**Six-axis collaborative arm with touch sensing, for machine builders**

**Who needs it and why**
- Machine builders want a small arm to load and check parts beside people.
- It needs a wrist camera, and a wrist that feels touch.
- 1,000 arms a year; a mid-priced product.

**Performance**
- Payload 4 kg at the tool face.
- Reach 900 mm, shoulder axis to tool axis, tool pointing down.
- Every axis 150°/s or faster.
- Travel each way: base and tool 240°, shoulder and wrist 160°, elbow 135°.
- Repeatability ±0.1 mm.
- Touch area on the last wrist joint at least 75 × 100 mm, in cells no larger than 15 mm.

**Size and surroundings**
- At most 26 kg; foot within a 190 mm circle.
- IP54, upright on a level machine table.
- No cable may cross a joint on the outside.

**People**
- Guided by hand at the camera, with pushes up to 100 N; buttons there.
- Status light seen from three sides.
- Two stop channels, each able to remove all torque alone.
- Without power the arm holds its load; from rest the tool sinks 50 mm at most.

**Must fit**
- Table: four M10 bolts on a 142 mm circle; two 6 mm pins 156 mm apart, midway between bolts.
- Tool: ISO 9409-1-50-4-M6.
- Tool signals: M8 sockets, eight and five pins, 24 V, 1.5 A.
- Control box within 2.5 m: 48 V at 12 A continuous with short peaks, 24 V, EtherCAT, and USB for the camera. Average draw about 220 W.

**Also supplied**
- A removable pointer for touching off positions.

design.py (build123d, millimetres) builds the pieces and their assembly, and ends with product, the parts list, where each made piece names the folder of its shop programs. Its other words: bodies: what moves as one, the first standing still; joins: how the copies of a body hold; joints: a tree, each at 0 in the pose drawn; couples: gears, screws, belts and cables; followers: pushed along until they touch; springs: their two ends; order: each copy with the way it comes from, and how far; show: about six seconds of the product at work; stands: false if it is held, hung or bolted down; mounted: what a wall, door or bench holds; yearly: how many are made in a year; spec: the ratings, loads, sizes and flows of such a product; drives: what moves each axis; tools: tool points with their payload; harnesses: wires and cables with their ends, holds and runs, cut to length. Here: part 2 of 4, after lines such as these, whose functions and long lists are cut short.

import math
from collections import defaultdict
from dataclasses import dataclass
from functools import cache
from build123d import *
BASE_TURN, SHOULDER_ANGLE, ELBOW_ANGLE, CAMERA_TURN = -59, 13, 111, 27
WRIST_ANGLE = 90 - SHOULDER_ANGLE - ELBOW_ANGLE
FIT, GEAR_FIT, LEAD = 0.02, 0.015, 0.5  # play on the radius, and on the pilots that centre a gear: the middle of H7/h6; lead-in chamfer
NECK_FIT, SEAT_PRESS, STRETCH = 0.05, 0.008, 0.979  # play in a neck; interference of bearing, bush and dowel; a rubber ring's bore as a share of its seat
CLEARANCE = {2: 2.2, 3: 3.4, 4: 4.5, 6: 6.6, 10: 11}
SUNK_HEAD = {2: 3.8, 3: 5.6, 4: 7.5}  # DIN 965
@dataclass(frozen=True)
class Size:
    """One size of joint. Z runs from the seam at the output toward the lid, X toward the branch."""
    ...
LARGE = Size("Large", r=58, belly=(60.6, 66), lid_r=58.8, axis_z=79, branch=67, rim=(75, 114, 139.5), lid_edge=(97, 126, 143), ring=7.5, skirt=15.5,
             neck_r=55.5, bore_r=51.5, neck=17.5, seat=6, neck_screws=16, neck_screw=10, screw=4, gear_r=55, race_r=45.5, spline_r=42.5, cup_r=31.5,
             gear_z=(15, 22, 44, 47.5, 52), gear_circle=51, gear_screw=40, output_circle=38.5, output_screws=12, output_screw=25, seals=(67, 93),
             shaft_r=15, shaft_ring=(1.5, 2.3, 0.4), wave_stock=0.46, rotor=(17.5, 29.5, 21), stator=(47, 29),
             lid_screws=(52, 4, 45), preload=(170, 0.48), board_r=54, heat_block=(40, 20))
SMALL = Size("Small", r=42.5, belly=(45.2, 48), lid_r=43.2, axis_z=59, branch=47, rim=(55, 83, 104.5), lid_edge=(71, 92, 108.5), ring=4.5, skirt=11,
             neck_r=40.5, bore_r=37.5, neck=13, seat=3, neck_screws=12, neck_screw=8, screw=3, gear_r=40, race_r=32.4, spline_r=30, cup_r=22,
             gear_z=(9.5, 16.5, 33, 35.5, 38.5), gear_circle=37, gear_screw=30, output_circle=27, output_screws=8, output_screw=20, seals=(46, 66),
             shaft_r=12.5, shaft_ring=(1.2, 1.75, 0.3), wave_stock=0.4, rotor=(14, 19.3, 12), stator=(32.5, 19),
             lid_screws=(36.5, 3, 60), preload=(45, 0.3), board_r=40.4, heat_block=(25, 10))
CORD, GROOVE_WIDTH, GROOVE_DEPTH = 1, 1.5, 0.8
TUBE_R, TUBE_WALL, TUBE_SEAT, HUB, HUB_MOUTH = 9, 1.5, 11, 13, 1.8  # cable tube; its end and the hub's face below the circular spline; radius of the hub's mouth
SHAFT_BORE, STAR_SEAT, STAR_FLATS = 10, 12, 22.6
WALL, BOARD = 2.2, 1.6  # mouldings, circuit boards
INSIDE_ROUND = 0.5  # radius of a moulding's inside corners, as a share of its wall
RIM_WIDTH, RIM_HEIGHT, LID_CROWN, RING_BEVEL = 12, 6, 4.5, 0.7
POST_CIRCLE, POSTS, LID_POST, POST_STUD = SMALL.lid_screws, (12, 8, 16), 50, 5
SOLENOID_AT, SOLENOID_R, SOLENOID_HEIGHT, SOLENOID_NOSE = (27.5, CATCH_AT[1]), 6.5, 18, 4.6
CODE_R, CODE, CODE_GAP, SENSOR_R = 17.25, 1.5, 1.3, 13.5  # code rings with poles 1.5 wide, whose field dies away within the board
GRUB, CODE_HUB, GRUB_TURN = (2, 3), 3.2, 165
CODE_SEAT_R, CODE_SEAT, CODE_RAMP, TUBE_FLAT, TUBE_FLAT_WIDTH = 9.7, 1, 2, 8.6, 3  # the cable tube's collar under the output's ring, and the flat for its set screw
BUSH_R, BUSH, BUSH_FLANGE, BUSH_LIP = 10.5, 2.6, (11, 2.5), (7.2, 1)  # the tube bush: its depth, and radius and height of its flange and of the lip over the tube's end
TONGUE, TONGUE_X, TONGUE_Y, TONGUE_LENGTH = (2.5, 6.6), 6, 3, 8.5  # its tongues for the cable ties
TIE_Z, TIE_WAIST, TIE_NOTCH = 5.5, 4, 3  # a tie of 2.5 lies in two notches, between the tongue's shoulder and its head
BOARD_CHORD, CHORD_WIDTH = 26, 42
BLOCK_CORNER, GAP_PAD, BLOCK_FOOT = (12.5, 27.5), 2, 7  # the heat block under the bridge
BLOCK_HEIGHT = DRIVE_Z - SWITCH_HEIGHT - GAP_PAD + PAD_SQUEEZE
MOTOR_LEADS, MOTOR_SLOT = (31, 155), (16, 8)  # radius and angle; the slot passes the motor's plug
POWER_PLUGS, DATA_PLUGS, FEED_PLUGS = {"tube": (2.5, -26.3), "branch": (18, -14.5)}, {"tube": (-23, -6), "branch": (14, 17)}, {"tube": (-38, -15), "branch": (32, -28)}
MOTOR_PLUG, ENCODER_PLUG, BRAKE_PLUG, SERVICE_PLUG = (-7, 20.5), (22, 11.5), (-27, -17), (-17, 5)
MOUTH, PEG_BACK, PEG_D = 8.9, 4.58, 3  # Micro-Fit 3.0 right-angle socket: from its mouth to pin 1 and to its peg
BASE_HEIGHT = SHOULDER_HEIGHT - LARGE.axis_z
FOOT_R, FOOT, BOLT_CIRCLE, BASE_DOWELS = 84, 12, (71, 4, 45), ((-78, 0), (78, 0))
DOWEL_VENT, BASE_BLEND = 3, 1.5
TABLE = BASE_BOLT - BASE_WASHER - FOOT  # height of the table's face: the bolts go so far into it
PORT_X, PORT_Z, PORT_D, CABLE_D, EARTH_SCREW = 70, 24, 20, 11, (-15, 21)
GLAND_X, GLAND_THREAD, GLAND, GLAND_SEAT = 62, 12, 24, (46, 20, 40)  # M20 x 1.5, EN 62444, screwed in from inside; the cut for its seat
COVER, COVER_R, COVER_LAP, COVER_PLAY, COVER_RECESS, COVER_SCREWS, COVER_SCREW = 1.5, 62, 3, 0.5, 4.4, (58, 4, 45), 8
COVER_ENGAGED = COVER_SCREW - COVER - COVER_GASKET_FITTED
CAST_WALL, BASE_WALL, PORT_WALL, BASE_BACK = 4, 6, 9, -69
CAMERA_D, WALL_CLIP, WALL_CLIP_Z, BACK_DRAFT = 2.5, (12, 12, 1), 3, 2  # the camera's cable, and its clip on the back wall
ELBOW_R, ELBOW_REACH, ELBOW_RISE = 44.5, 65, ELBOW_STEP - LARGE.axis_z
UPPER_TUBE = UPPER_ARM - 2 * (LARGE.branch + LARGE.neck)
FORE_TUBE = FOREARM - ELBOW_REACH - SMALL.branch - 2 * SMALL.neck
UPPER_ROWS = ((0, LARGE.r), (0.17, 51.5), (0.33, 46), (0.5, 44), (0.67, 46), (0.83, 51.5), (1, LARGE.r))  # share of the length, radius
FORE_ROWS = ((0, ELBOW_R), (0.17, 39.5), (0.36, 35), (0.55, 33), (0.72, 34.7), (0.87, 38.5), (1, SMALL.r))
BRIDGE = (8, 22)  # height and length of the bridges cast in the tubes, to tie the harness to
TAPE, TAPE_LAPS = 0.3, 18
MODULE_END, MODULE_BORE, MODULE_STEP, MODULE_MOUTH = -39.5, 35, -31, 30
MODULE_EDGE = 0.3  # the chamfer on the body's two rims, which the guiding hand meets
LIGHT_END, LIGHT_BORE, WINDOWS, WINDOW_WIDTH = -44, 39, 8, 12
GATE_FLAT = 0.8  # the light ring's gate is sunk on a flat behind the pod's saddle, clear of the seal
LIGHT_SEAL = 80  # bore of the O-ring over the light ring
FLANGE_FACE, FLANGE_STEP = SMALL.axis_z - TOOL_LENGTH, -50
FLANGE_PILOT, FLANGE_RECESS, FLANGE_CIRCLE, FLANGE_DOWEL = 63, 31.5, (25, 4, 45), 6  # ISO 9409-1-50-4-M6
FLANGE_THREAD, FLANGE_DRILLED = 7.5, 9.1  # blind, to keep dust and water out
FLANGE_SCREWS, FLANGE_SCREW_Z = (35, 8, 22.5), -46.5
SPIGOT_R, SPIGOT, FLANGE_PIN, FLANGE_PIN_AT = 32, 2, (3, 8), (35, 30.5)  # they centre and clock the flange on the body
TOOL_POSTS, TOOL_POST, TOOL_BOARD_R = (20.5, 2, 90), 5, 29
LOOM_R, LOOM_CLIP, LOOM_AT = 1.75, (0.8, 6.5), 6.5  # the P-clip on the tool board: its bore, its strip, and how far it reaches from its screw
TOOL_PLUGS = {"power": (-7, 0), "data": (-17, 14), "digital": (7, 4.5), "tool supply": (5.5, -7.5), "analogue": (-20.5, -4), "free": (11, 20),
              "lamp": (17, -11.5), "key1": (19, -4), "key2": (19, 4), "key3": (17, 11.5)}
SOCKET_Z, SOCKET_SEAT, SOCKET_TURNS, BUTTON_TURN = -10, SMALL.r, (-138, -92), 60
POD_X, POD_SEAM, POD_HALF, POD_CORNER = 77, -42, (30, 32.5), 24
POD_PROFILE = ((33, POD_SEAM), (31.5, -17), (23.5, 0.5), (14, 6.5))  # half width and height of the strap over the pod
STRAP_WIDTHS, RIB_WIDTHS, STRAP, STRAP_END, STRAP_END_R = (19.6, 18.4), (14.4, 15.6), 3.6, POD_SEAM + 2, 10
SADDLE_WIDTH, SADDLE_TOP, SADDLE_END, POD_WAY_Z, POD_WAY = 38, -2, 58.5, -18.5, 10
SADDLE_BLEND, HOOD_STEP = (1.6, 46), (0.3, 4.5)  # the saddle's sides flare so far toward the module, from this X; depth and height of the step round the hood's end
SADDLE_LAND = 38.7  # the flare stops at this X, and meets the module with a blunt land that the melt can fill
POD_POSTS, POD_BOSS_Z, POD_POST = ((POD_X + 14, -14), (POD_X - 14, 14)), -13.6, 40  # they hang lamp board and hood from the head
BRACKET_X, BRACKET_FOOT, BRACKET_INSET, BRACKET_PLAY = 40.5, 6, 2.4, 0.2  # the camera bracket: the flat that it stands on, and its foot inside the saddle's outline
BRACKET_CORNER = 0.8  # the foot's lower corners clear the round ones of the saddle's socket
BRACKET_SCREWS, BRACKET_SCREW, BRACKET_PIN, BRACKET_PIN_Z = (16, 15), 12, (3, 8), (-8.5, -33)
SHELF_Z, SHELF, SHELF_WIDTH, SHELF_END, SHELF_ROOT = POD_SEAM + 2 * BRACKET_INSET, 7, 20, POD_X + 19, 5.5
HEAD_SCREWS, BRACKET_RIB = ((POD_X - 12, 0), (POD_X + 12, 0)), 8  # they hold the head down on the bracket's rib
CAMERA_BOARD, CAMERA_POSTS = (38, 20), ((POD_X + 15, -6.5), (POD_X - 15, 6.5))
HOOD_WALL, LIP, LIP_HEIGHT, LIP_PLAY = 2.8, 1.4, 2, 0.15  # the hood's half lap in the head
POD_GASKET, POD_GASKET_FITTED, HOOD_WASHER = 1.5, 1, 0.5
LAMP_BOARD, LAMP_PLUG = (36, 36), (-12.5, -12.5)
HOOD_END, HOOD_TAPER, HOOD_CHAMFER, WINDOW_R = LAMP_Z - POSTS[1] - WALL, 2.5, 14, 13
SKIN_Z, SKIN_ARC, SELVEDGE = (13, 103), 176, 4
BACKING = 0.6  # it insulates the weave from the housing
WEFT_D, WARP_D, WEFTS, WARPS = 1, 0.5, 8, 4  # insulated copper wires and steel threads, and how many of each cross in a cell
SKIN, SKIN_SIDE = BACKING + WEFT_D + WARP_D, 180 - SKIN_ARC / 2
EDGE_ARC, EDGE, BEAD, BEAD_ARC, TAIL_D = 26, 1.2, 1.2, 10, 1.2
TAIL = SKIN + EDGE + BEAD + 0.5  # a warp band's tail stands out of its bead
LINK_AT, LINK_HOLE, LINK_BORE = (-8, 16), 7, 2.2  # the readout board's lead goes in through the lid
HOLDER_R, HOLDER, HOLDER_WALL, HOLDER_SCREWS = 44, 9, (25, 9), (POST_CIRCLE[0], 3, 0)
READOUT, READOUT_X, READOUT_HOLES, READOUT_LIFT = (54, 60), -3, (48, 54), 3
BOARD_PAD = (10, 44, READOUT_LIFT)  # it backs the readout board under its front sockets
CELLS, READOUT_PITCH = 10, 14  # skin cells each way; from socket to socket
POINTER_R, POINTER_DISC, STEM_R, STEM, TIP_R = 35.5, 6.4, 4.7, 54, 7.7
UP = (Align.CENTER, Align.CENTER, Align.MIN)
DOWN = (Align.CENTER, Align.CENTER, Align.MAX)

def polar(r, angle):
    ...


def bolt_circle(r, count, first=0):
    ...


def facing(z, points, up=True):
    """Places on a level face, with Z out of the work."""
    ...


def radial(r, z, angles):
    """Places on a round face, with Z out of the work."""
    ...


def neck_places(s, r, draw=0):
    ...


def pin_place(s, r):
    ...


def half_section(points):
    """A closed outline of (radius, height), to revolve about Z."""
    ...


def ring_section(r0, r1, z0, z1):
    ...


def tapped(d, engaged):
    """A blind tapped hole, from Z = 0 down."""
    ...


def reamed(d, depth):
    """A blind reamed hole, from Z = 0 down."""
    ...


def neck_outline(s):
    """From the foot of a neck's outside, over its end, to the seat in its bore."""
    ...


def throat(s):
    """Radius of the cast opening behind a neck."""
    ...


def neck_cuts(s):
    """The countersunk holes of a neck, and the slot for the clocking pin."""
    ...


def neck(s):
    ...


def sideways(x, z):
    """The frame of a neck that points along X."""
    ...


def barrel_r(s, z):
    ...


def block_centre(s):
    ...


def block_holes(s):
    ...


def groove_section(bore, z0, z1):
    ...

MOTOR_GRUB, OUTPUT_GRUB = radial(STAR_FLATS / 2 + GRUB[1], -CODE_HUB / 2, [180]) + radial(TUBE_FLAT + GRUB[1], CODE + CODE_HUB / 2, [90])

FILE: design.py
def make_motor_code_ring():
    """It seats on the motor shaft's end, and its set screw bears on a flat."""
    bore, hub = STAR_SEAT + FIT, STAR_FLATS / 2 + GRUB[1]
    with BuildPart() as part:
        revolve(half_section([(SHAFT_BORE, 0), (bore, 0), (bore, -CODE_HUB), (hub, -CODE_HUB), (hub, 0), (CODE_R, 0), (CODE_R, CODE), (SHAFT_BORE, CODE)]), Axis.Z)
        with Locations(MOTOR_GRUB):
            Cylinder(GRUB[0] / 2, GRUB[1] + 1, align=DOWN, mode=Mode.SUBTRACT)
    return part.part


def make_output_code_ring():
    """It seats on the cable tube's collar, and its set screw bears on a flat."""
    bore, hub, edge = TUBE_R + FIT, TUBE_FLAT + GRUB[1], 0.2
    with BuildPart() as part:
        revolve(half_section([(bore + edge, 0), (CODE_R, 0), (CODE_R, CODE), (hub, CODE), (hub, CODE + CODE_HUB), (bore, CODE + CODE_HUB), (bore, edge)]), Axis.Z)
        with Locations(OUTPUT_GRUB):
            Cylinder(GRUB[0] / 2, GRUB[1] + 1, align=DOWN, mode=Mode.SUBTRACT)
    return part.part


def tie_seats():
    """The middles of the three tongues' waists."""
    x = TONGUE_X + TONGUE[0] / 2
    return [(-x, 0, TIE_Z), (x, 0, TIE_Z), (BOARD_CHORD + 0.1 + TONGUE[0] / 2, TONGUE_Y, -TIE_Z)]


def make_tube_bush():
    """It steadies the cable tube in the drive board and covers its turning end. The harnesses are tied to its tongues: two over the tube, and one over the board's edge."""
    bore, (r, top), (lip, under) = TUBE_R + 0.1, BUSH_FLANGE, BUSH_LIP
    edge = tie_seats()[-1][0]
    with BuildPart() as part:
        revolve(half_section([(bore, 0.3 - BUSH), (bore + 0.3, -BUSH), (BUSH_R, -BUSH), (BUSH_R, 0), (r, 0), (r, top), (lip, top), (lip, under), (bore, under)]), Axis.Z)
        fillet(part.edges().group_by(Axis.Z)[-1].sort_by(SortBy.RADIUS)[0], 1.2)
        with Locations((bore + 0.2, TONGUE_Y)):
            Box(edge + TONGUE[0] / 2 - bore - 0.2, TIE_WAIST, top, align=(Align.MIN, Align.CENTER, Align.MIN))
        fillet(part.edges().filter_by(Axis.Y).group_by(Axis.X)[-1].sort_by(Axis.Z)[-1], 2)
        with BuildSketch(), Locations((edge, TONGUE_Y)):
            Rectangle(*TONGUE)
        extrude(amount=-TONGUE_LENGTH, taper=1)
        with BuildSketch(Plane.XY.offset(under)), PolarLocations(TONGUE_X + TONGUE[0] / 2, 2):
            RectangleRounded(*TONGUE, 0.6)
        extrude(amount=TONGUE_LENGTH - under, taper=1)
        with Locations(tie_seats()), GridLocations(0, TIE_WAIST + TONGUE[1], 1, 2):
            Box(TONGUE[0] + 1, TONGUE[1], TIE_NOTCH, mode=Mode.SUBTRACT)
    return part.part


def make_heat_block(s):
    """It carries the bridge's heat down into the housing."""
    with BuildPart() as part:
        with Locations(block_centre(s)):
            Box(*s.heat_block, BLOCK_HEIGHT, align=UP)
        with Locations(facing(BLOCK_HEIGHT, block_holes(s))):
            CounterBoreHole(CLEARANCE[3] / 2, 3, BLOCK_HEIGHT - BLOCK_FOOT)
    return part.part


def make_gap_pad(s):
    with BuildPart() as part:
        Box(*s.heat_block, GAP_PAD, align=UP)
    return part.part


def joint_board_sketch(r, bore):
    """Round, with notches for the harness and the motor's leads."""
    with BuildSketch() as sketch:
        Circle(r)
        with Locations((BOARD_CHORD, 0)):
            RectangleRounded(r, CHORD_WIDTH, 2, align=(Align.MIN, Align.CENTER), mode=Mode.SUBTRACT)
        with PolarLocations(MOTOR_LEADS[0] + MOTOR_SLOT[1] / 2, 1, MOTOR_LEADS[1]):
            RectangleRounded(2 * MOTOR_SLOT[1], MOTOR_SLOT[0] - 2, 3, mode=Mode.SUBTRACT)
        Circle(bore, mode=Mode.SUBTRACT)
        with Locations(bolt_circle(*POST_CIRCLE)):
            Circle(1.6, mode=Mode.SUBTRACT)
    return sketch.sketch


def make_encoder_board():
    with BuildPart() as part:
        with BuildSketch():
            add(joint_board_sketch(SMALL.board_r, SHAFT_BORE))
            with Locations((BLOCK_CORNER[0] + 0.7, BLOCK_CORNER[1] - 0.7)):
                RectangleRounded(SMALL.r + 10, SMALL.r, 1, align=(Align.MAX, Align.MIN), mode=Mode.SUBTRACT)
        extrude(amount=BOARD)
        with Locations(polar(*SOLENOID_AT)):
            Hole(3.1)
    return part.part


def make_drive_board(s):
    sockets = [Pos(at) for at in POWER_PLUGS.values()] + ([Pos(MOTOR_PLUG) * Rot(0, 0, 90)] if s is SMALL else [])
    with BuildPart() as part:
        with BuildSketch():
            add(joint_board_sketch(s.board_r, BUSH_R + 0.05))
            with PolarLocations(SOLENOID_AT[0] + 6, 1, SOLENOID_AT[1]):
                SlotCenterToCenter(12, 2 * SOLENOID_R + 1.2, mode=Mode.SUBTRACT)
            if s is LARGE:
                with Locations(bolt_circle(*s.lid_screws)):
                    Circle(5, mode=Mode.SUBTRACT)
        extrude(amount=BOARD)
        with Locations(sockets), Locations((0, -PEG_BACK)):
            Hole(PEG_D / 2)
    return part.part


# ================================================================ base
def base_outline():
    with BuildSketch(Plane.XZ) as sketch:
        with BuildLine():
            Polyline((LARGE.r, BASE_HEIGHT), (0, BASE_HEIGHT), (0, 0), (FOOT_R, 0), (FOOT_R - 0.2, 5))
            RadiusArc((FOOT_R - 0.2, 5), (FOOT_R - 1.7, 10), -11)
            RadiusArc((FOOT_R - 1.7, 10), (LARGE.r, BASE_HEIGHT), 260)
        make_face()
    return sketch.sketch


def bolt_pocket_sketch(z, grow):
    """Round behind the bolt, and opening toward the rim."""
    r, (x, y) = 10.7 + grow, polar(10.7 + grow, 115)
    with BuildSketch(Plane.XY.offset(z)) as sketch:
        with BuildLine(Pos(BOLT_CIRCLE[0], 0)):
            ThreePointArc((x, y), (-r, 0), (x, -y))
            Polyline((x, -y), (x + 30, -y - 14), (x + 30, y + 14), (x, y))
        make_face()
    return sketch.sketch


@cache
def base_skin():
    with BuildPart() as pocket:
        loft([bolt_pocket_sketch(FOOT, 0), bolt_pocket_sketch(BASE_HEIGHT, 1.9)])
    with BuildPart() as part:
        revolve(base_outline().rotate(Axis.Z, 90), Axis.Z)
        with PolarLocations(0, *BOLT_CIRCLE[1:]):
            add(pocket.part, mode=Mode.SUBTRACT)
        with BuildSketch(Plane.XZ):  # the flat where the cable enters
            Polygon((PORT_X + 1.2, FOOT), (FOOT_R, FOOT), (FOOT_R, BASE_HEIGHT), (PORT_X - 0.7, BASE_HEIGHT), align=None)
        extrude(amount=FOOT_R, both=True, mode=Mode.SUBTRACT)
        flank = part.faces().filter_by(GeomType.PLANE, reverse=True).sort_by(SortBy.AREA)[-1]
        fillet(flank.edges().filter_by_position(Axis.Z, FOOT + 1, BASE_HEIGHT - 0.1), BASE_BLEND)
    return part.part


@cache
def base_room():
    """The hollow, which leaves a wall behind each bolt pocket and behind the port."""
    r = throat(LARGE)
    with BuildPart() as boss:
        loft([bolt_pocket_sketch(-4, BASE_WALL), bolt_pocket_sketch(BASE_HEIGHT, BASE_WALL + 2)])
    with BuildPart() as part:
        revolve(half_section([(0, -3), (FOOT_R - BASE_WALL, -3), (FOOT_R - BASE_WALL - 1, 7), (63, 36), (53.5, 60), (r, BASE_HEIGHT - 1), (r - 1, BASE_HEIGHT + 22),
                              (0, BASE_HEIGHT + 22)]), Axis.Z)
        extrude(half_section([(BASE_BACK, -3), (PORT_X - PORT_WALL + 1, -3), (PORT_X - PORT_WALL - 2, 90), (BASE_BACK + 93 * math.tan(math.radians(BACK_DRAFT)), 90)]), FOOT_R, both=True, mode=Mode.INTERSECT)
        with PolarLocations(0, *BOLT_CIRCLE[1:]):
            add(boss.part, mode=Mode.SUBTRACT)
    return part.part


@cache
def cover_sketch(grow=0.0):
    """The mouth of the hollow with a lap all round, and lugs for the screws."""
    lap = COVER_LAP + grow
    with BuildSketch() as sketch:
        Circle(FOOT_R - BASE_WALL)
        with Locations((BASE_BACK, 0)):
            Rectangle(GLAND_X - BASE_BACK, 2 * FOOT_R, align=(Align.MIN, Align.CENTER), mode=Mode.INTERSECT)
        with PolarLocations(0, *BOLT_CIRCLE[1:]):
            add(bolt_pocket_sketch(0, BASE_WALL), mode=Mode.SUBTRACT)
        Circle(COVER_R - COVER_LAP)
        if lap:
            offset(amount=lap)
    return sketch.sketch


def make_base():
    with BuildPart() as part:
        add(base_skin())
        with Locations((0, 0, BASE_HEIGHT)):
            add(neck(LARGE))
        add(base_room(), mode=Mode.SUBTRACT)
        extrude(cover_sketch(COVER_PLAY), COVER_RECESS, mode=Mode.SUBTRACT)
        with Locations(bolt_circle(*BOLT_CIRCLE)):
            Cylinder(CLEARANCE[10] / 2, FOOT, align=UP, mode=Mode.SUBTRACT)
        with Locations(*BASE_DOWELS):  # for two 6 mm locating pins
            Cylinder(3, 6, align=UP, mode=Mode.SUBTRACT)
            Cylinder(2.9, 6.5, align=UP, mode=Mode.SUBTRACT)
        with Locations(BASE_DOWELS[1]):  # it comes out in the ledge under the cable
            Cylinder(DOWEL_VENT / 2, FOOT, align=UP, mode=Mode.SUBTRACT)
        with Locations(facing(COVER_RECESS, bolt_circle(*COVER_SCREWS), up=False)):
            add(tapped(3, COVER_ENGAGED), mode=Mode.SUBTRACT)
        with Locations(sideways(PORT_X, PORT_Z)):
            Cylinder(PORT_D / 2, 2 * PORT_WALL + 4, mode=Mode.SUBTRACT)
        with BuildSketch():
            with Locations((GLAND_X - GLAND_SEAT[1] / 2, 0)):
                SlotOverall(*GLAND_SEAT[:2], rotation=90)
        extrude(amount=GLAND_SEAT[2], mode=Mode.SUBTRACT)
        with Locations(Pos(0, EARTH_SCREW[0]) * sideways(PORT_X, EARTH_SCREW[1])):
            Cylinder(2, PORT_WALL + 2, align=DOWN, mode=Mode.SUBTRACT)
            Cylinder(4, 3, align=UP, mode=Mode.SUBTRACT)
    return part.part


def make_base_cover(thickness=COVER):
    """The cover, or its gasket."""
    with BuildPart() as part:
        extrude(cover_sketch(), thickness)
        with Locations(bolt_circle(*COVER_SCREWS)):
            Hole(CLEARANCE[3] / 2)
    return part.part


def make_wall_clip():
    """It sticks on Z = 0, and grips a cable that lies along X."""
    with BuildPart() as part:
        Box(*WALL_CLIP, align=UP)
        with BuildSketch(Plane.YZ), Locations((0, WALL_CLIP_Z)):
            Circle(WALL_CLIP_Z - 0.5)
            Circle(CAMERA_D / 2, mode=Mode.SUBTRACT)
        extrude(amount=3, both=True)
    return part.part


def make_cable_gland():
    """Its dome nut grips the cable's jacket inside the base; only the end of its thread shows."""
    r, bore = PORT_D / 2, CABLE_D / 2
    with BuildPart() as part:
        revolve(half_section([(0, -GLAND_THREAD), (r - 1, -GLAND_THREAD), (r, 1 - GLAND_THREAD), (r, 8), (r + 2, 8), (r + 2, GLAND - 6), (r + 1, GLAND - 2.5), (bore + 2, GLAND), (0, GLAND)]), Axis.Z)
        extrude(key_sketch(0, 25), 4)
        extrude(key_sketch(8, 25), 9)
        Hole(bore)
    return part.part


# ================================================================ tubes and elbow
def spigot_length(s):
    return s.neck - s.seat - 0.5


def spigot_bore(s):
    return s.neck_r - s.neck_screw


def tube_necks(s, length):
    """The frames of the necks that take a tube's two spigots."""
    return Pos(0, 0, -s.neck), Pos(0, 0, length + s.neck) * Rot(180, 0, 0)


def tube_screws(s, length):
    return [end * place for end in tube_necks(s, length) for place in neck_places(s, s.bore_r)]


def tube_pins(s, length):
    return [end * pin_place(s, s.bore_r) for end in tube_necks(s, length)]


def tube_outside(rows, length):
    with BuildSketch(Plane.XZ) as sketch:
        with BuildLine():
            waist = Spline([(r, share * length) for share, r in rows])
            Polyline(waist @ 1, (0, length), (0, 0), waist @ 0)
        make_face()
    return sketch.sketch


def tie_bridges(rows, length):
    """Near both ends; the upper arm is wide enough for a hand to reach a third in its waist."""
    return [Pos(r - CAST_WALL, 0, share * length) for share, r in rows[1::2 if rows is UPPER_ROWS else 4]]


@cache
def tube_room(s, rows, length):
    bore, ramp, past = spigot_bore(s), 16, 40
    with BuildPart() as part:
        with BuildSketch(Plane.XZ):
            with BuildLine():
                inner = [(r - CAST_WALL, share * length) for share, r in rows[1:-1]]
                waist = Spline((rows[0][1] - CAST_WALL - 1.8, ramp), *inner, (rows[-1][1] - CAST_WALL - 1.8, length - ramp))
                Polyline(waist @ 1, (bore, length - 3), (bore, length + past), (0, length + past), (0, -past), (bore, -past), (bore, 3), waist @ 0)
            make_face()
        revolve(axis=Axis.Z)
        with BuildSketch(*[Plane(place * Plane.XZ.location) for place in tie_bridges(rows, length)]):
            RectangleRounded(2 * BRIDGE[0], BRIDGE[1], 6)
            offset(amount=-CAST_WALL, mode=Mode.SUBTRACT)
        extrude(amount=CAST_WALL / 2, both=True, mode=Mode.SUBTRACT)
    return part.part


def make_tube(s, rows, length):
    r, end = s.bore_r - NECK_FIT, spigot_length(s)
    with BuildPart() as part:
        revolve(tube_outside(rows, length), Axis.Z)
        revolve(half_section([(0, 0), (r, 0), (r, LEAD - end), (r - LEAD, -end), (0, -end)]), Axis.Z)
        revolve(half_section([(0, length), (r, length), (r, length + end - LEAD), (r - LEAD, length + end), (0, length + end)]), Axis.Z)
        add(tube_room(s, rows, length), mode=Mode.SUBTRACT)
        with Locations(tube_screws(s, length)):
            Cylinder(s.screw / 2, s.neck_screw, align=DOWN, mode=Mode.SUBTRACT)
        with Locations(tube_pins(s, length)):
            Cylinder(s.pin[0] / 2 - SEAT_PRESS, s.neck_screw, align=DOWN, mode=Mode.SUBTRACT)
    return part.part


def make_upper_arm():
    return make_tube(LARGE, UPPER_ROWS, UPPER_TUBE)


def make_forearm():
    return make_tube(SMALL, FORE_ROWS, FORE_TUBE)


def make_arm_wrap():
    """Cloth tape in overlapping laps, from band to band of the upper arm."""
    waist = Edge.make_spline([Vector(r, share * UPPER_TUBE) for share, r in UPPER_ROWS])
    laps = [waist @ (k / TAPE_LAPS) for k in range(TAPE_LAPS + 1)]
    r, over = LARGE.r, LARGE.neck - 1
    with BuildPart() as part:
        with BuildSketch(Plane.XZ):
            with BuildLine():
                add(waist)
                Polyline((r, 0), (r, -over), (r + 2 * TAPE, -over), *[(p.X + layers * TAPE, p.Y) for p in laps for layers in (1, 2)],
                         (r + TAPE, UPPER_TUBE + over), (r, UPPER_TUBE + over), (r, UPPER_TUBE))
            make_face()
        revolve(axis=Axis.Z)
    return part.part


@cache
def elbow_body(room=False):
    """The bend from the J3 seam (Z = 0) to the forearm's seam, lofted through circles that fan about its inner corner."""
    with BuildPart() as part:
        for angle in range(0, 91, 15):
            cos, sin = polar(1, angle)
            inner = Vector(ELBOW_REACH - (ELBOW_REACH - LARGE.r) * cos, 0, (ELBOW_RISE - ELBOW_R) * sin)
            outer = Vector(ELBOW_REACH - (ELBOW_REACH + LARGE.r) * cos, 0, (ELBOW_RISE + ELBOW_R) * sin)
            wall = CAST_WALL + 3 * (cos**8 + sin**8) if room else 0
            with BuildSketch(Plane(origin=(inner + outer) / 2, x_dir=inner - outer, z_dir=(inner - outer).cross(Vector(0, 1, 0)))):
                Circle((inner - outer).length / 2 - wall)
        loft()
    return part.part


ELBOW_NECKS = ((LARGE, Rot(180, 0, 0)), (SMALL, sideways(ELBOW_REACH, ELBOW_RISE)))


@cache
def elbow_room():
    with BuildPart() as part:
        add(elbow_body(room=True))
        Cylinder(throat(LARGE), 45, align=DOWN)
        with Locations(sideways(ELBOW_REACH, ELBOW_RISE)):
            Cylinder(throat(SMALL), 40, align=UP)
    return part.part


def make_elbow():
    with BuildPart() as part:
        add(elbow_body())
        for s, place in ELBOW_NECKS:
            with Locations(place):
                add(neck(s))
        add(elbow_room(), mode=Mode.SUBTRACT)
    return part.part


# ================================================================ end module
def module_outline():
    seat = MODULE_END + SPIGOT + 0.3
    outside = [(SMALL.r - MODULE_EDGE, MODULE_END), (SMALL.r, MODULE_END + MODULE_EDGE), (SMALL.r, -MODULE_EDGE), (SMALL.r - MODULE_EDGE, 0)]
    return [(SPIGOT_R + 0.3, MODULE_END), *outside, *neck_outline(SMALL), (MODULE_BORE, SMALL.seat), (MODULE_BORE, MODULE_STEP), (MODULE_MOUTH, MODULE_STEP),
            (MODULE_MOUTH, seat), (SPIGOT_R, seat), (SPIGOT_R, MODULE_END + 0.3)]


def module_ports():
    return radial(SOCKET_SEAT, SOCKET_Z, (*SOCKET_TURNS, BUTTON_TURN))


def bracket_screws(x):
    return [Pos(0, y * BRACKET_SCREWS[0] / 2) * sideways(x, POD_WAY_Z + z * BRACKET_SCREWS[1] / 2) for y in (-1, 1) for z in (-1, 1)]


def bracket_pins(x):
    return [sideways(x, z) for z in BRACKET_PIN_Z]


def make_module_body():
    with BuildPart() as part:
        revolve(half_section(module_outline()), Axis.Z)
        revolve(groove_section(LIGHT_SEAL, MODULE_END, MODULE_END + GROOVE_DEPTH), Axis.Z, mode=Mode.SUBTRACT)
        add(neck_cuts(SMALL), mode=Mode.SUBTRACT)
        with Locations(facing(MODULE_END, bolt_circle(*FLANGE_SCREWS), up=False)):
            add(tapped(3, 5), mode=Mode.SUBTRACT)
        with Locations(facing(MODULE_END, [polar(*FLANGE_PIN_AT)], up=False)):
            add(reamed(FLANGE_PIN[0] + FIT, FLANGE_PIN[1] / 2 + 0.5), mode=Mode.SUBTRACT)
        with Locations(module_ports()):
            Cylinder(5, 10, align=DOWN, mode=Mode.SUBTRACT)
        with Locations(sideways(SMALL.r, POD_WAY_Z)):
            Cylinder(POD_WAY / 2, 10, align=DOWN, mode=Mode.SUBTRACT)
        extrude(saddle_sketch(BRACKET_X, BRACKET_INSET - BRACKET_PLAY), BRACKET_FOOT, dir=(1, 0, 0), mode=Mode.SUBTRACT)
        with Locations(bracket_screws(BRACKET_X)):
            Cylinder(2, 10, align=DOWN, mode=Mode.SUBTRACT)
        with Locations(bracket_pins(BRACKET_X)):
            add(reamed(BRACKET_PIN[0] - 2 * SEAT_PRESS, BRACKET_PIN[1] / 2), mode=Mode.SUBTRACT)
    return part.part


def flange_outline():
    r, pilot, recess, wall = SMALL.r - 0.4, FLANGE_PILOT / 2, FLANGE_RECESS / 2, LIGHT_BORE - 0.15
    spigot, top = SPIGOT_R - FIT, MODULE_END + SPIGOT
    return [(0, FLANGE_FACE + 6), (recess, FLANGE_FACE + 6), (recess, FLANGE_FACE + LEAD), (recess + LEAD, FLANGE_FACE), (pilot - LEAD, FLANGE_FACE), (pilot, FLANGE_FACE + LEAD),
            (pilot, FLANGE_STEP), (r - 3, FLANGE_STEP), (r, FLANGE_STEP + 3.5), (r, LIGHT_END), (wall, LIGHT_END), (wall, MODULE_END - LEAD), (wall - LEAD, MODULE_END),
            (spigot, MODULE_END), (spigot, top - 0.3), (spigot - 0.3, top), (MODULE_MOUTH, top), (MODULE_MOUTH, LIGHT_END), (0, LIGHT_END)]

def make_tool_flange():
    with BuildPart() as part:
        revolve(half_section(flange_outline()), Axis.Z)
        with Locations((0, 0, LIGHT_END)), PolarLocations(MODULE_BORE, WINDOWS):  # the lamps shine through these
            Box(16, WINDOW_WIDTH, 8, align=UP, mode=Mode.SUBTRACT)
        with Locations(facing(MODULE_END, [polar(*FLANGE_PIN_AT)])):
            add(reamed(FLANGE_PIN[0] - 2 * SEAT_PRESS, FLANGE_PIN[1] / 2), mode=Mode.SUBTRACT)
        with Locations(facing(FLANGE_SCREW_Z, bolt_circle(*FLANGE_SCREWS))):
            Cylinder(CLEARANCE[3] / 2, 10, align=UP, mode=Mode.SUBTRACT)
            Cylinder(3, 10, align=DOWN, mode=Mode.SUBTRACT)
        with Locations(facing(FLANGE_FACE, bolt_circle(*FLANGE_CIRCLE))):
            Cylinder(3, FLANGE_THREAD, align=UP, mode=Mode.SUBTRACT)
            Cylinder(2.5, FLANGE_DRILLED, align=UP, mode=Mode.SUBTRACT)
        with Locations((FLANGE_CIRCLE[0], 0, FLANGE_FACE)):
            Cylinder(FLANGE_DOWEL / 2, FLANGE_DOWEL, align=UP, mode=Mode.SUBTRACT)
            Cylinder(FLANGE_DOWEL / 2 - 0.1, FLANGE_DOWEL + 0.5, align=UP, mode=Mode.SUBTRACT)
        with Locations(facing(LIGHT_END, bolt_circle(*TOOL_POSTS))):
            add(tapped(3, POST_STUD), mode=Mode.SUBTRACT)
    return part.part


def make_light_ring():
    flat = SMALL.r - GATE_FLAT
    with BuildPart() as part:
        revolve(half_section([(LIGHT_BORE, LIGHT_END), (SMALL.r - 0.4, LIGHT_END), (SMALL.r - 0.1, MODULE_END), (LIGHT_BORE + 0.1, MODULE_END)]), Axis.Z)
        extrude(half_section([(flat - 0.1, LIGHT_END), (flat, MODULE_END), (SMALL.r, MODULE_END), (SMALL.r, LIGHT_END)]), SADDLE_WIDTH / 2, both=True, mode=Mode.SUBTRACT)
    return part.part


def make_tool_board():
    with BuildPart() as part:
        Cylinder(TOOL_BOARD_R, BOARD, align=UP)
        with Locations(bolt_circle(*TOOL_POSTS)):
            Hole(1.6)
        with Locations(Pos(TOOL_PLUGS["power"]) * Pos(0, -PEG_BACK)):
            Hole(PEG_D / 2)
    return part.part


def make_loom_clip():
    strip, width = LOOM_CLIP
    with BuildPart() as part:
        with BuildSketch(Plane.YZ):
            with Locations((-width / 2, 0)):
                Rectangle(LOOM_AT + width / 2, 2 * strip, align=(Align.MIN, Align.MIN))
            with Locations((LOOM_AT, LOOM_R + strip)):
                Circle(LOOM_R + strip)
                Circle(LOOM_R, mode=Mode.SUBTRACT)
        extrude(amount=width / 2, both=True)
        Hole(1.6)
    return part.part


def make_pod_bush():
    """It lines the way through the module's wall and the bracket's foot."""
    r, bore, end = POD_WAY / 2 + 0.15, POD_WAY / 2 - 0.9, BRACKET_X + BRACKET_FOOT + 0.5 - MODULE_BORE
    with BuildPart() as part:
        revolve(half_section([(bore, -1.5), (r + 1, -1.5), (r + 1, -0.4), (r, -0.4), (r, end - 1), (r - LEAD, end), (bore, end)]), Axis.Z)
    return part.part


def make_socket(pins):
    """M8 circular panel socket, IEC 61076-2-104."""
    with BuildPart() as part:
        with BuildSketch():
            RegularPolygon(5.5, 6, major_radius=False, rotation=30)
        extrude(amount=2)
        Cylinder(5, 9, align=DOWN)
        revolve(ring_section(2.8, 4, -3, 2), Axis.Z, mode=Mode.SUBTRACT)
        with Locations(facing(2, bolt_circle(1.8, pins - 1) + [(0, 0)])):
            Cylinder(0.4, 4, align=DOWN, mode=Mode.SUBTRACT)
    return part.part


def make_socket_cap():
    with BuildPart() as part:
        with BuildSketch():
            RegularPolygon(5.5, 6, major_radius=False, rotation=30)
        extrude(amount=3)
        revolve(ring_section(3, 4, -4, 0), Axis.Z)
        with Locations((0, 0, 3)):
            Box(8, 1.2, 2, mode=Mode.SUBTRACT)
    return part.part


def make_button():
    with BuildPart() as part:
        revolve(half_section([(0, -9), (5, -9), (5, 0), (7.6, 0), (7.6, 0.5), (6, 1.8), (4.2, 1.8), (4.2, 1), (3.8, 1), (3.8, 2.2), (0, 2.5)]), Axis.Z)
    return part.part


# ================================================================ camera pod
@cache
def pod_sketch(radius, inset):
    """The pod's outline seen along X, drawn on below the seam."""
    (y0, z0), (y1, z1) = POD_PROFILE[:2]
    side = [(y0 + (y0 - y1), z0 + (z0 - z1)), *POD_PROFILE[1:]]
    with BuildSketch() as sketch:
        Polygon(*side, *[(-y, z) for y, z in reversed(side)], align=None)
        fillet([v for v in sketch.vertices() if v.Y > POD_SEAM], radius)
        if inset:
            offset(amount=-inset)
    return sketch.sketch


@cache
def pod_dome(wall=0.0):
    """The outline's flank, carried round four corners."""
    x, y = (half - POD_CORNER for half in POD_HALF)
    with BuildSketch() as flank:
        add(Pos(-y, 0) * pod_sketch(18, 0.5 + wall))
        with Locations((0, POD_SEAM)):
            Rectangle(50, 100, align=(Align.MIN, Align.MIN), mode=Mode.INTERSECT)
    with BuildPart() as part:
        with Locations((POD_X, 0, POD_SEAM)):
            Box(2 * x, 2 * y, POD_PROFILE[-1][1] - 0.5 - wall - POD_SEAM, align=UP)
        for k, (dx, dy) in enumerate(((x, y), (-x, y), (-x, -y), (x, -y))):
            start = Pos(POD_X + dx, dy) * Rot(0, 0, 90 * k) * (Plane.XZ * flank.sketch)
            extrude(start, 2 * (x if k % 2 else y), dir=(*polar(1, 90 * k - 90), 0))
            revolve(start, Axis((POD_X + dx, dy, 0), (0, 0, 1)), 90)
    return part.part


@cache
def strap_body(widths, inset=0.0):
    """The strap that runs over the pod and gives the buttons flat seats; so wide at the seam and at the top."""
    (foot, head), top = widths, POD_PROFILE[-1][1] + 1
    with BuildPart() as part:
        extrude(Plane.YZ.offset(POD_X) * pod_sketch(9, inset), foot, both=True)
        extrude(half_section([(POD_X - foot / 2, POD_SEAM), (POD_X + foot / 2, POD_SEAM), (POD_X + head / 2, top), (POD_X - head / 2, top)]), 50, both=True, mode=Mode.INTERSECT)
    return part.part


def saddle_sketch(x, inset, flare=0, corner=0):
    half, low, top = SADDLE_WIDTH / 2 - inset + flare, POD_SEAM + 2 * inset, SADDLE_TOP - inset  # the floor reaches up past the light ring
    with BuildSketch(Plane.YZ.offset(x)) as sketch:
        Polygon((-half, low), (half, low), (half - 2, top), (2 - half, top), align=None)
        fillet(sketch.vertices().sort_by(Axis.Y)[-2:], 15 - inset)
        if corner:
            fillet(sketch.vertices().sort_by(Axis.Y)[:2], corner)
    return sketch.sketch


@cache
def pod_outside():
    with BuildPart() as part:
        add(strap_body(STRAP_WIDTHS))
        with BuildSketch(Plane.XZ):  # the strap's round ends
            with Locations((POD_X, 0)):
                SlotOverall(-2 * STRAP_END, 2 * STRAP_END_R, rotation=90)
        extrude(amount=50, both=True, mode=Mode.INTERSECT)
        add(pod_dome())
        flare, end = SADDLE_BLEND
        extrude(saddle_sketch(end, 0), POD_X - 10 - end, dir=(1, 0, 0))
        fillet(part.edges(Select.NEW).filter_by_position(Axis.Z, POD_SEAM + 1, 0), INSIDE_ROUND * WALL)
        loft([saddle_sketch(end - share * (end - SADDLE_LAND), 0, flare * share ** 2) for share in (0, 0.5, 1)])
        extrude(saddle_sketch(SADDLE_LAND, 0, flare), SADDLE_LAND - MODULE_BORE, dir=(-1, 0, 0))
        Cylinder(SMALL.r, 100, rotation=(0, 0, 180), mode=Mode.SUBTRACT)
    return part.part


def seam_sketch(inset):
    """The head's outline at the seam."""
    with BuildSketch(Plane(origin=(POD_X, 0, POD_SEAM))) as sketch:
        RectangleRounded(*(2 * (half - inset) for half in POD_HALF), POD_CORNER - inset)
    return sketch.sketch


@cache
def pod_room():
    with BuildPart() as strap:
        add(strap_body(RIB_WIDTHS))
        add(strap_body(STRAP_WIDTHS, STRAP), mode=Mode.SUBTRACT)
    with BuildPart() as part:
        add(pod_dome(WALL))
        add(strap.part, mode=Mode.SUBTRACT)
        with Locations(facing(POD_BOSS_Z, POD_POSTS + HEAD_SCREWS)):
            Cone(3.8, 4.1, 18, align=UP, mode=Mode.SUBTRACT)
            Cone(2.02, 1.89, 14, align=UP)
        extrude(seam_sketch(HOOD_WALL - LIP - LIP_PLAY), LIP_HEIGHT + POD_GASKET_FITTED)
    return part.part


@cache
def saddle_room():
    """The hollow of the saddle: a socket that fits over the bracket's foot."""
    with BuildPart() as part:
        loft([saddle_sketch(x, wall, corner=INSIDE_ROUND * WALL) for x, wall in ((MODULE_MOUTH, WALL - 0.2), (SADDLE_END, WALL + 0.3))])
    return part.part


def shelf_sketch():
    with BuildSketch(Plane.XY.offset(SHELF_Z)) as sketch:
        root, half = BRACKET_X + BRACKET_FOOT, SHELF_WIDTH / 2
        side = [(BRACKET_X, half + SHELF_ROOT + 0.1), (root, half + SHELF_ROOT + 0.1), (root, half), (SHELF_END, half)]
        Polygon(*[(x, -y) for x, y in side], *reversed(side), align=None)
        fillet([v for v in sketch.vertices() if abs(v.Y) < half + 1 and v.X < POD_X], SHELF_ROOT)
    return sketch.sketch


def rib_sketch():
    with BuildSketch(Plane(origin=(POD_X, 0, SHELF_Z))) as sketch:
        SlotCenterToCenter(math.dist(*HEAD_SCREWS), BRACKET_RIB)
    return sketch.sketch


def make_camera_bracket():
    """Pinned and screwed to the module, it carries the camera under its shelf. The pod's shells hang on its rib and don't touch the camera"""
    with BuildPart() as part:
        extrude(saddle_sketch(BRACKET_X, BRACKET_INSET, corner=BRACKET_CORNER), BRACKET_FOOT, dir=(1, 0, 0))
        extrude(shelf_sketch(), SHELF)
        extrude(rib_sketch(), POD_BOSS_Z - SHELF_Z)
        with Locations(bracket_screws(BRACKET_X)):
            Cylinder(CLEARANCE[4] / 2, BRACKET_FOOT, align=UP, mode=Mode.SUBTRACT)
        with Locations(sideways(BRACKET_X, POD_WAY_Z)):
            Cylinder(POD_WAY / 2, BRACKET_FOOT, align=UP, mode=Mode.SUBTRACT)
        with Locations(bracket_pins(BRACKET_X)), Locations(Rot(180, 0, 0)):
            add(reamed(BRACKET_PIN[0] + FIT, BRACKET_PIN[1] / 2 + 0.5), mode=Mode.SUBTRACT)
        with Locations(facing(SHELF_Z, HEAD_SCREWS)):
            Cylinder(CLEARANCE[3] / 2, POD_BOSS_Z - SHELF_Z, align=UP, mode=Mode.SUBTRACT)
        with Locations(facing(SHELF_Z, CAMERA_POSTS)):
            Cylinder(1.5, SHELF, align=UP, mode=Mode.SUBTRACT)
    return part.part


def pod_buttons():
    """Seats of the three buttons: two on the pod's side and one on top."""
    seats = []
    for (y0, z0), (y1, z1) in zip(POD_PROFILE[:2], POD_PROFILE[1:3]):
        seats.append(Location(Plane(origin=(POD_X, -(y0 + y1) / 2, (z0 + z1) / 2), x_dir=(1, 0, 0), z_dir=(0, z0 - z1, y0 - y1))))
    return [*seats, Pos(POD_X, 0, POD_PROFILE[-1][1])]


def make_pod_head():
    with BuildPart() as part:
        add(pod_outside())
        add(pod_room(), mode=Mode.SUBTRACT)
        add(saddle_room(), mode=Mode.SUBTRACT)
        with Locations(pod_buttons()):
            Cylinder(5.1, 2 * STRAP + 2, mode=Mode.SUBTRACT)
    return part.part


def hood_sketch(z, wall=0.0, blend=3):
    """Round toward the outside, with two flat corners toward the flange."""
    shrink = wall + HOOD_TAPER * (POD_SEAM - z) / (POD_SEAM - HOOD_END)
    x, y, corner = POD_HALF[0] - shrink, POD_HALF[1] - shrink, HOOD_CHAMFER
    with BuildSketch(Plane(origin=(POD_X, 0, z))) as sketch:
        Polygon((x, -y), (x, y), (corner - x, y), (-x, y - corner), (-x, corner - y), (corner - x, -y), align=None)
        fillet(sketch.vertices().sort_by(Axis.X)[:4], blend)
        fillet(sketch.vertices().sort_by(Axis.X)[-2:], POD_CORNER - shrink)
    return sketch.sketch


@cache
def hood_outside():
    with BuildPart() as part:
        depth, seam = HOOD_STEP[0], HOOD_END + HOOD_STEP[1]
        loft([hood_sketch(POD_SEAM), hood_sketch(seam)])
        loft([hood_sketch(seam, depth), hood_sketch(HOOD_END, depth)])
        fillet(part.edges().group_by(Axis.Z)[0], 1.5)
        x, y = POD_HALF
        for side in (1, -1):  # a flute down each flat corner
            for z, width in ((POD_SEAM - 7, 13), (HOOD_END - 1, 14.5)):
                shrink = HOOD_TAPER * (POD_SEAM - z) / (POD_SEAM - HOOD_END) + HOOD_CHAMFER / 2
                with BuildSketch(Plane(origin=(POD_X - x + shrink, side * (y - shrink), z))):
                    RectangleRounded(width, 4.6, 1.8, rotation=45 * side)
            loft(mode=Mode.SUBTRACT)
    return part.part


@cache
def hood_room():
    with BuildPart() as part:
        loft([hood_sketch(POD_SEAM, HOOD_WALL, 17), hood_sketch(HOOD_END + WALL, HOOD_WALL)])  # the wide blends carry the lip
        fillet(part.edges().group_by(Axis.Z)[0], INSIDE_ROUND * HOOD_WALL)
        with Locations((POD_X, 0, HOOD_END)):
            Cylinder(WINDOW_R, WALL, align=UP)
        with Locations((POD_X, 0, HOOD_END + WALL)):
            Cylinder(WINDOW_R + 2.3, 1, align=DOWN)
        with Locations(facing(HOOD_END, POD_POSTS)):
            Cylinder(CLEARANCE[3] / 2, WALL, align=UP)
    return part.part


@cache
def hood_lip():
    with BuildPart() as part:
        extrude(seam_sketch(HOOD_WALL - LIP), LIP_HEIGHT)
        extrude(seam_sketch(HOOD_WALL - 0.05), LIP_HEIGHT, mode=Mode.SUBTRACT)
    return part.part


def make_pod_gasket():
    """At its free height: the hood's lip squeezes it by a third."""
    inset, lift = HOOD_WALL - LIP - LIP_PLAY, Pos(0, 0, LIP_HEIGHT + POD_GASKET_FITTED)
    with BuildPart() as part:
        extrude(lift * seam_sketch(inset), -POD_GASKET)
        extrude(lift * seam_sketch(inset + POD_GASKET), -POD_GASKET, mode=Mode.SUBTRACT)
    return part.part


def make_pod_hood():
    with BuildPart() as part:
        add(hood_outside())
        add(hood_room(), mode=Mode.SUBTRACT)
        add(hood_lip())
    return part.part


def make_window():
    with BuildPart() as part:
        Cylinder(WINDOW_R + 2, 1, align=UP)
    return part.part


def pod_board_sketch(size, posts):
    with BuildSketch() as sketch:
        RectangleRounded(*size, 4)
        with Locations([(x - POD_X, y) for x, y in posts]):
            Circle(1.6, mode=Mode.SUBTRACT)
    return sketch.sketch


def make_camera():
    with BuildPart() as part:
        extrude(pod_board_sketch(CAMERA_BOARD, CAMERA_POSTS), BOARD)
        Box(18, 18, 12, align=DOWN)
        revolve(half_section([(0, -12), (8, -12), (8, -30), (7, -30), (7, -42), (5.5, -42), (5.5, -41), (0, -41)]), Axis.Z)
    return part.part


def make_lamp_board():
    with BuildPart() as part:
        extrude(pod_board_sketch(LAMP_BOARD, POD_POSTS), BOARD)
        Hole(8)
    return part.part


# ================================================================ skin, holder and pointer
def skin_section(thickness, lift=0.0, ends=SKIN_Z):
    """A layer that lies on the barrel of the last housing."""
    inside = [(barrel_r(SMALL, z) + lift, z) for z in (ends[0], SMALL.belly[1], ends[1])]
    return half_section([*inside, *[(r + thickness, z) for r, z in reversed(inside)]])


def make_tactile_skin():
    """The adhesive cloth that carries the weave. The weave's threads lie across each other and aren't drawn interlaced, nor is the silicone coat that is brushed over them"""
    with BuildPart() as part:
        revolve(skin_section(BACKING).rotate(Axis.Z, SKIN_SIDE), Axis.Z, SKIN_ARC)
    return part.part


def strand(d, lift, angle, heights):
    """A wire or thread that runs up the barrel."""
    with BuildPart() as part:
        for z in heights:
            with BuildSketch(Plane.XY.offset(z)), Locations(polar(barrel_r(SMALL, z) + lift, angle)):
                Circle(d / 2)
        loft(ruled=True)
    return part.part


def hoops(d, lift, start, arc, heights):
    """Wires or threads that run round the barrel."""
    with BuildPart() as part:
        with BuildSketch(Plane.XZ.rotated((0, 0, start))), Locations([(barrel_r(SMALL, z) + lift, z) for z in heights]):
            Circle(d / 2)
        revolve(axis=Axis.Z, revolution_arc=arc)
    return part.part


CELL_ARC, WARP_LIFT = (SKIN_ARC - 2 * SELVEDGE) / CELLS, SKIN - WARP_D / 2
THREADS = [SKIN_Z[0] + 1 + (SKIN_Z[1] - SKIN_Z[0] - 3) * k / (CELLS * (WARPS + 1)) for k in range(CELLS * (WARPS + 1) + 1)]  # heights; every fifth is cotton


def warp_threads(band):
    return THREADS[band * (WARPS + 1) + 1:][:WARPS]


def warp_heights():
    return [sum(warp_threads(band)) / WARPS for band in range(CELLS)]


def make_skin_weft():
    """One column's electrode: eight wires, soldered together at the top. Their silicone is the cells' dielectric."""
    lift, pitch = BACKING + WEFT_D / 2, CELL_ARC / WEFTS
    wires = [strand(WEFT_D, lift, (k + 0.5) * pitch, (SKIN_Z[0], SMALL.belly[1], SKIN_Z[1])) for k in range(WEFTS)]
    joint = hoops(0.8 * WEFT_D, lift, pitch / 2, CELL_ARC - pitch, [SKIN_Z[1] - WEFT_D / 2])
    with BuildPart() as part:
        add([joint, *wires])
    return part.part


def make_skin_warp(band):
    """One row's electrode: four threads, crimped together in a tinned tail."""
    heights, start, middle = warp_threads(band), SKIN_SIDE + BEAD_ARC, warp_heights()[band]
    threads = hoops(WARP_D, WARP_LIFT, start - 1, SKIN_ARC - BEAD_ARC - SELVEDGE + 1, heights)
    joint = strand(0.8 * WARP_D, WARP_LIFT, start, [heights[0], heights[-1]])
    with BuildPart() as part:
        add([joint, threads])
        with Locations(radial(barrel_r(SMALL, middle) + TAIL, middle, [start])):
            Cylinder(TAIL_D / 2, TAIL - WARP_LIFT + 0.1, align=DOWN)
    return part.part


def make_skin_cotton():
    """Eleven threads that keep the bands of steel apart, and the selvedge."""
    arc = SKIN_ARC - SELVEDGE - 1
    threads = hoops(WARP_D, WARP_LIFT, SKIN_SIDE + SELVEDGE, arc, THREADS[::WARPS + 1])
    selvedge = strand(2 * WARP_D, WARP_LIFT, SKIN_SIDE + SELVEDGE + arc, (SKIN_Z[0], SMALL.belly[1], SKIN_Z[1]))
    with BuildPart() as part:
        add([selvedge, threads])
    return part.part


def make_skin_edge():
    """The hot-melt that covers the ends of the warp, with a bead round each tail."""
    with BuildPart() as bead:
        Cylinder(3.5, BEAD + EDGE / 2, align=UP)
        fillet(bead.edges().sort_by(Axis.Z)[-1], 1)
    with BuildPart() as part:
        revolve(skin_section(EDGE, SKIN), Axis.Z, EDGE_ARC)
        revolve(skin_section(SKIN + EDGE / 2 - BACKING, BACKING), Axis.Z, SELVEDGE - 0.5)
        with Locations([place for z in warp_heights() for place in radial(barrel_r(SMALL, z) + SKIN + EDGE / 2, z, [BEAD_ARC])]):
            add(bead.part)
            Cylinder(TAIL_D / 2 + FIT, 3 * SKIN, mode=Mode.SUBTRACT)
    return part.part


def readout_holes():
    return [(x * READOUT_HOLES[0] / 2, y * READOUT_HOLES[1] / 2) for x in (-1, 1) for y in (-1, 1)]


def make_board_holder():
    crown = SMALL.lid_r - RIM_WIDTH + 0.3
    with BuildPart() as part:
        revolve(half_section([(0, HOLDER - 3), (crown, HOLDER - 3), (crown, LEAD), (crown + LEAD, 0), (HOLDER_R, 0), (HOLDER_R, HOLDER - 1), (HOLDER_R - 1, HOLDER), (0, HOLDER)]), Axis.Z)
        with BuildSketch(Plane.XY.offset(HOLDER)) as wall:
            Circle(HOLDER_R - 1)
            with Locations((HOLDER_WALL[0], 0)):
                Rectangle(HOLDER_R, 2 * HOLDER_R, align=(Align.MIN, Align.CENTER), mode=Mode.INTERSECT)
            fillet(wall.vertices().sort_by(Axis.X)[:2], 1.5)
        extrude(amount=HOLDER_WALL[1])
        with Locations((READOUT_X, 0, HOLDER)), Locations(readout_holes()):
            Cylinder(3, READOUT_LIFT, align=UP)
            Cylinder(0.85, 2 * READOUT_LIFT, mode=Mode.SUBTRACT)
        with BuildSketch(), Locations((LINK_AT[0], LINK_AT[1] - 9)):  # for the lead and its plug
            RectangleRounded(12, 28, 3)
        extrude(amount=HOLDER, mode=Mode.SUBTRACT)
        with Locations(bolt_circle(*POST_CIRCLE)):  # over the lid's screws
            Cylinder(3.4, 2.2, align=UP, mode=Mode.SUBTRACT)
        with Locations(facing(HOLDER, bolt_circle(*HOLDER_SCREWS))):
            Cylinder(1.7, HOLDER, align=DOWN, mode=Mode.SUBTRACT)
            Cylinder(3.2, HOLDER_WALL[1], align=UP, mode=Mode.SUBTRACT)
    return part.part


def make_board_pad():
    with BuildPart() as part:
        with BuildSketch():
            RectangleRounded(*BOARD_PAD[:2], 2)
        extrude(amount=BOARD_PAD[2])
    return part.part


def make_readout_board():
    with BuildPart() as part:
        with BuildSketch():
            RectangleRounded(*READOUT, 3)
            with Locations(readout_holes()):
                Circle(1.35, mode=Mode.SUBTRACT)
        extrude(amount=BOARD)
    return part.part


def make_pointer():
    """Z runs from the flange's face toward the tip."""
    pilot = FLANGE_RECESS / 2 - 0.15
    with BuildPart() as part:
        revolve(half_section([(0, -3), (pilot - LEAD, -3), (pilot, LEAD - 3), (pilot, 0), (POINTER_R, 0), (POINTER_R, POINTER_DISC - 1), (POINTER_R - 1, POINTER_DISC),
                              (9, POINTER_DISC), (7, POINTER_DISC + 2), (7, 24), (STEM_R, 32), (STEM_R, STEM), (0, STEM)]), Axis.Z)
        with Locations(facing(POINTER_DISC, bolt_circle(*FLANGE_CIRCLE))):
            Cylinder(CLEARANCE[6] / 2, POINTER_DISC, align=DOWN, mode=Mode.SUBTRACT)
    return part.part


def make_pointer_tip():
    with BuildPart() as part:
        Sphere(TIP_R)
        Cylinder(STEM_R + 0.1, TIP_R, align=DOWN, mode=Mode.SUBTRACT)
        with Locations((0, 0, -5)):
            Cylinder(TIP_R, TIP_R, align=DOWN, mode=Mode.SUBTRACT)
    return part.part


# ================================================================ standard parts
def key_sketch(z, across_flats):
    with BuildSketch(Plane.XY.offset(z)) as sketch:
        RegularPolygon(across_flats / 2, 6, major_radius=False)
    return sketch.sketch


def shank(d, length):
    return [(0, -length), (0.38 * d, -length), (d / 2, 0.12 * d - length)]


@cache
def make_cap_screw(d, length):
    head, key = {3: (5.5, 2.5), 4: (7, 3), 6: (10, 5), 10: (16, 8)}[d]
    with BuildPart() as part:
        revolve(half_section([*shank(d, length), (d / 2, 0), (head / 2, 0), (head / 2, 0.9 * d), (head / 2 - 0.1 * d, d), (0, d)]), Axis.Z)
        extrude(key_sketch(d, key), -0.55 * d, mode=Mode.SUBTRACT)
    return part.part


@cache
def make_button_screw(d, length):
    head, height = 0.95 * d, 0.55 * d
    with BuildPart() as part:
        with BuildSketch(Plane.XZ):
            with BuildLine():
                Polyline((0.4 * d, height), (0, height), *shank(d, length), (d / 2, 0), (head, 0), (head, 0.08 * d))
                RadiusArc((0.4 * d, height), (head, 0.08 * d), 1.2 * d)
            make_face()
        revolve(axis=Axis.Z)
        extrude(key_sketch(height, {3: 2, 4: 2.5}[d]), -0.35 * d, mode=Mode.SUBTRACT)
    return part.part


@cache
def make_sunk_screw(d, length):
    head = SUNK_HEAD[d] / 2
    with BuildPart() as part:
        revolve(half_section([*shank(d, length), (d / 2, d / 2 - head), (head, 0), (0, 0)]), Axis.Z)
        extrude(key_sketch(0, {2: 1.3, 3: 2, 4: 2.5}[d]), -0.4 * d, mode=Mode.SUBTRACT)
    return part.part


@cache
def make_tapping_screw(d, length):
    head, height = 0.95 * d, 0.8 * d
    with BuildPart() as part:
        revolve(half_section([(0, -length), (0.1 * d, -length), (d / 2, 0.8 * d - length), (d / 2, 0), (head, 0), (head, 0.6 * height), (0.65 * head, height), (0, height)]), Axis.Z)
        with Locations((0, 0, height)), PolarLocations(0, 2, 0, 180):
            Box(d, 0.22 * d, height, mode=Mode.SUBTRACT)
    return part.part


def make_set_screw(d, length):
    with BuildPart() as part:
        revolve(half_section([*shank(d, length), (d / 2, 0), (0, 0)]), Axis.Z)
        extrude(key_sketch(0, 0.45 * d), -0.6 * d, mode=Mode.SUBTRACT)
    return part.part


def post_thread(length):
    """Depth of a spacer's female thread."""
    return min(6, length - 1)


def make_post(length):
    with BuildPart() as part:
        extrude(key_sketch(0, 5.5), length)
        Cylinder(1.5, POST_STUD, align=DOWN)
        with Locations((0, 0, length)):
            Cylinder(1.5, post_thread(length), align=DOWN, mode=Mode.SUBTRACT)
    return part.part


def make_dowel(d, length):
    r, edge = d / 2, d / 10
    with BuildPart() as part:
        revolve(half_section([(0, 0), (r - edge, 0), (r, edge), (r, length - edge), (r - edge, length), (0, length)]), Axis.Z)
    return part.part


def make_nut(d, across_flats, height):
    with BuildPart() as part:
        extrude(key_sketch(0, across_flats), height)
        Hole(d / 2)
    return part.part


def make_sleeve(bore, d, z0, z1):
    """A washer, lining, bush or threaded insert."""
    with BuildPart() as part:
        revolve(ring_section(bore / 2, d / 2, z0, z1), Axis.Z)
    return part.part


# ================================================================ where each copy stands, how it is held, and when it is fitted
# Screws and spacers that go into metal are set in medium-strength threadlocker, and panel threads in sealant.
# The screws of the lids and of the pod's head and hood have a dry nylon patch instead: threadlocker would crack the PC-ABS.
PLACES, BODIES = defaultdict(list), defaultdict(list, base=[])
JOINS, JOINTS, COUPLES, DRIVES, SPRINGS, FOLLOWERS = [], [], [], [], [], []
FLIP = Rot(180, 0, 0)


def put(piece, body, *places):
    """Adds copies of a piece to a body, and gives their names."""
    first = len(PLACES[piece]) + 1
    PLACES[piece] += places
    names = [f"{piece}-{first + k}" for k in range(len(places))]
    BODIES[body] += names
    return names


def point(frame, x=0, y=0, z=0):
    return [round(v, 4) for v in (frame * Pos(x, y, z)).position]


def way(frame, x=0, y=0, z=0):
    return [round(v, 6) for v in ((frame * Pos(x, y, z)).position - frame.position).normalized()]


def step(names, frame, travel):
    """The copies come along the frame's Z, from so far away."""
    return {"put": names, "from": way(frame, z=travel), "travel": abs(travel)}


def one_by_one(piece, body, places, travel):
    return [step(put(piece, body, place), place, travel) for place in places]


def group(name, steps, frame, travel):
    return [{"group": name, "steps": steps}, step([f"@{name}"], frame, travel)]


def join(kind, first, others):
    JOINS.extend([first[0], other, kind] for other in others)


def branch_of(s, housing):
    return housing * sideways(s.branch, s.axis_z)


def housing_on(s, branch):
    return branch * sideways(s.branch, s.axis_z).inverse()


BASE = Pos(0, 0, TABLE) * Rot(0, 0, BASE_TURN)
J1 = Pos(0, 0, TABLE + BASE_HEIGHT)
J2 = branch_of(LARGE, J1) * Rot(0, 0, SHOULDER_ANGLE)
UPPER = branch_of(LARGE, J2) * Pos(0, 0, LARGE.neck)
J3 = housing_on(LARGE, UPPER * Pos(0, 0, UPPER_TUBE + LARGE.neck) * FLIP)
ELBOW = J3 * Rot(0, 0, 180 + ELBOW_ANGLE) * FLIP
FORE = ELBOW * ELBOW_NECKS[1][1] * Pos(0, 0, SMALL.neck)
J4 = housing_on(SMALL, FORE * Pos(0, 0, FORE_TUBE + SMALL.neck) * FLIP)
J5 = housing_on(SMALL, J4 * Rot(0, 0, -WRIST_ANGLE))
J6 = housing_on(SMALL, J5 * Rot(0, 0, 90))
MODULE = J6 * Rot(0, 0, CAMERA_TURN - 90)
BACK_WALL = BASE * Pos(BASE_BACK, -8, -3) * Rot(0, BACK_DRAFT, 0) * sideways(0, 19) * Rot(0, 0, 90)
READOUT_FRAME = J6 * Pos(READOUT_X, 0, SMALL.ledge + HOLDER + READOUT_LIFT)


@dataclass(frozen=True)
class Axle:
    name: str
    size: Size
    housing: Location
    housing_link: str
    neck: Location  # the neck that holds the joint's output plate
    neck_link: str
    travel: int  # degrees each way from the zero pose, in which the arm points straight up
    drawn: float  # degrees from the zero pose

    @property
    def number(self):
        return AXLES.index(self) + 1

    @property
    def copy(self):
        """Its number among the joints of its size."""
        return [a for a in AXLES if a.size is self.size].index(self) + 1


AXLES = (Axle("J1", LARGE, J1, "shoulder", J1 * Rot(0, 0, BASE_TURN), "base", 270, -90 - BASE_TURN),
         Axle("J2", LARGE, J2, "upper arm", branch_of(LARGE, J1), "shoulder", 180, SHOULDER_ANGLE),
         Axle("J3", LARGE, J3, "upper arm", ELBOW * FLIP, "forearm", 155, ELBOW_ANGLE),
         Axle("J4", SMALL, J4, "forearm", branch_of(SMALL, J5), "wrist 1", 180, -WRIST_ANGLE),
         Axle("J5", SMALL, J5, "wrist 1", branch_of(SMALL, J6), "wrist 2", 180, 90),
         Axle("J6", SMALL, J6, "wrist 2", MODULE, "end module", 270, CAMERA_TURN + 90))
# At three quarters' efficiency the motors give 136 and 38 N m without end; the gears bear 140 and 39 on average, and 204 and 54 at peak.
RATINGS = {LARGE: {"rated": 135, "peak": 200, "speed": 180}, SMALL: {"rated": 38, "peak": 54, "speed": 225}}
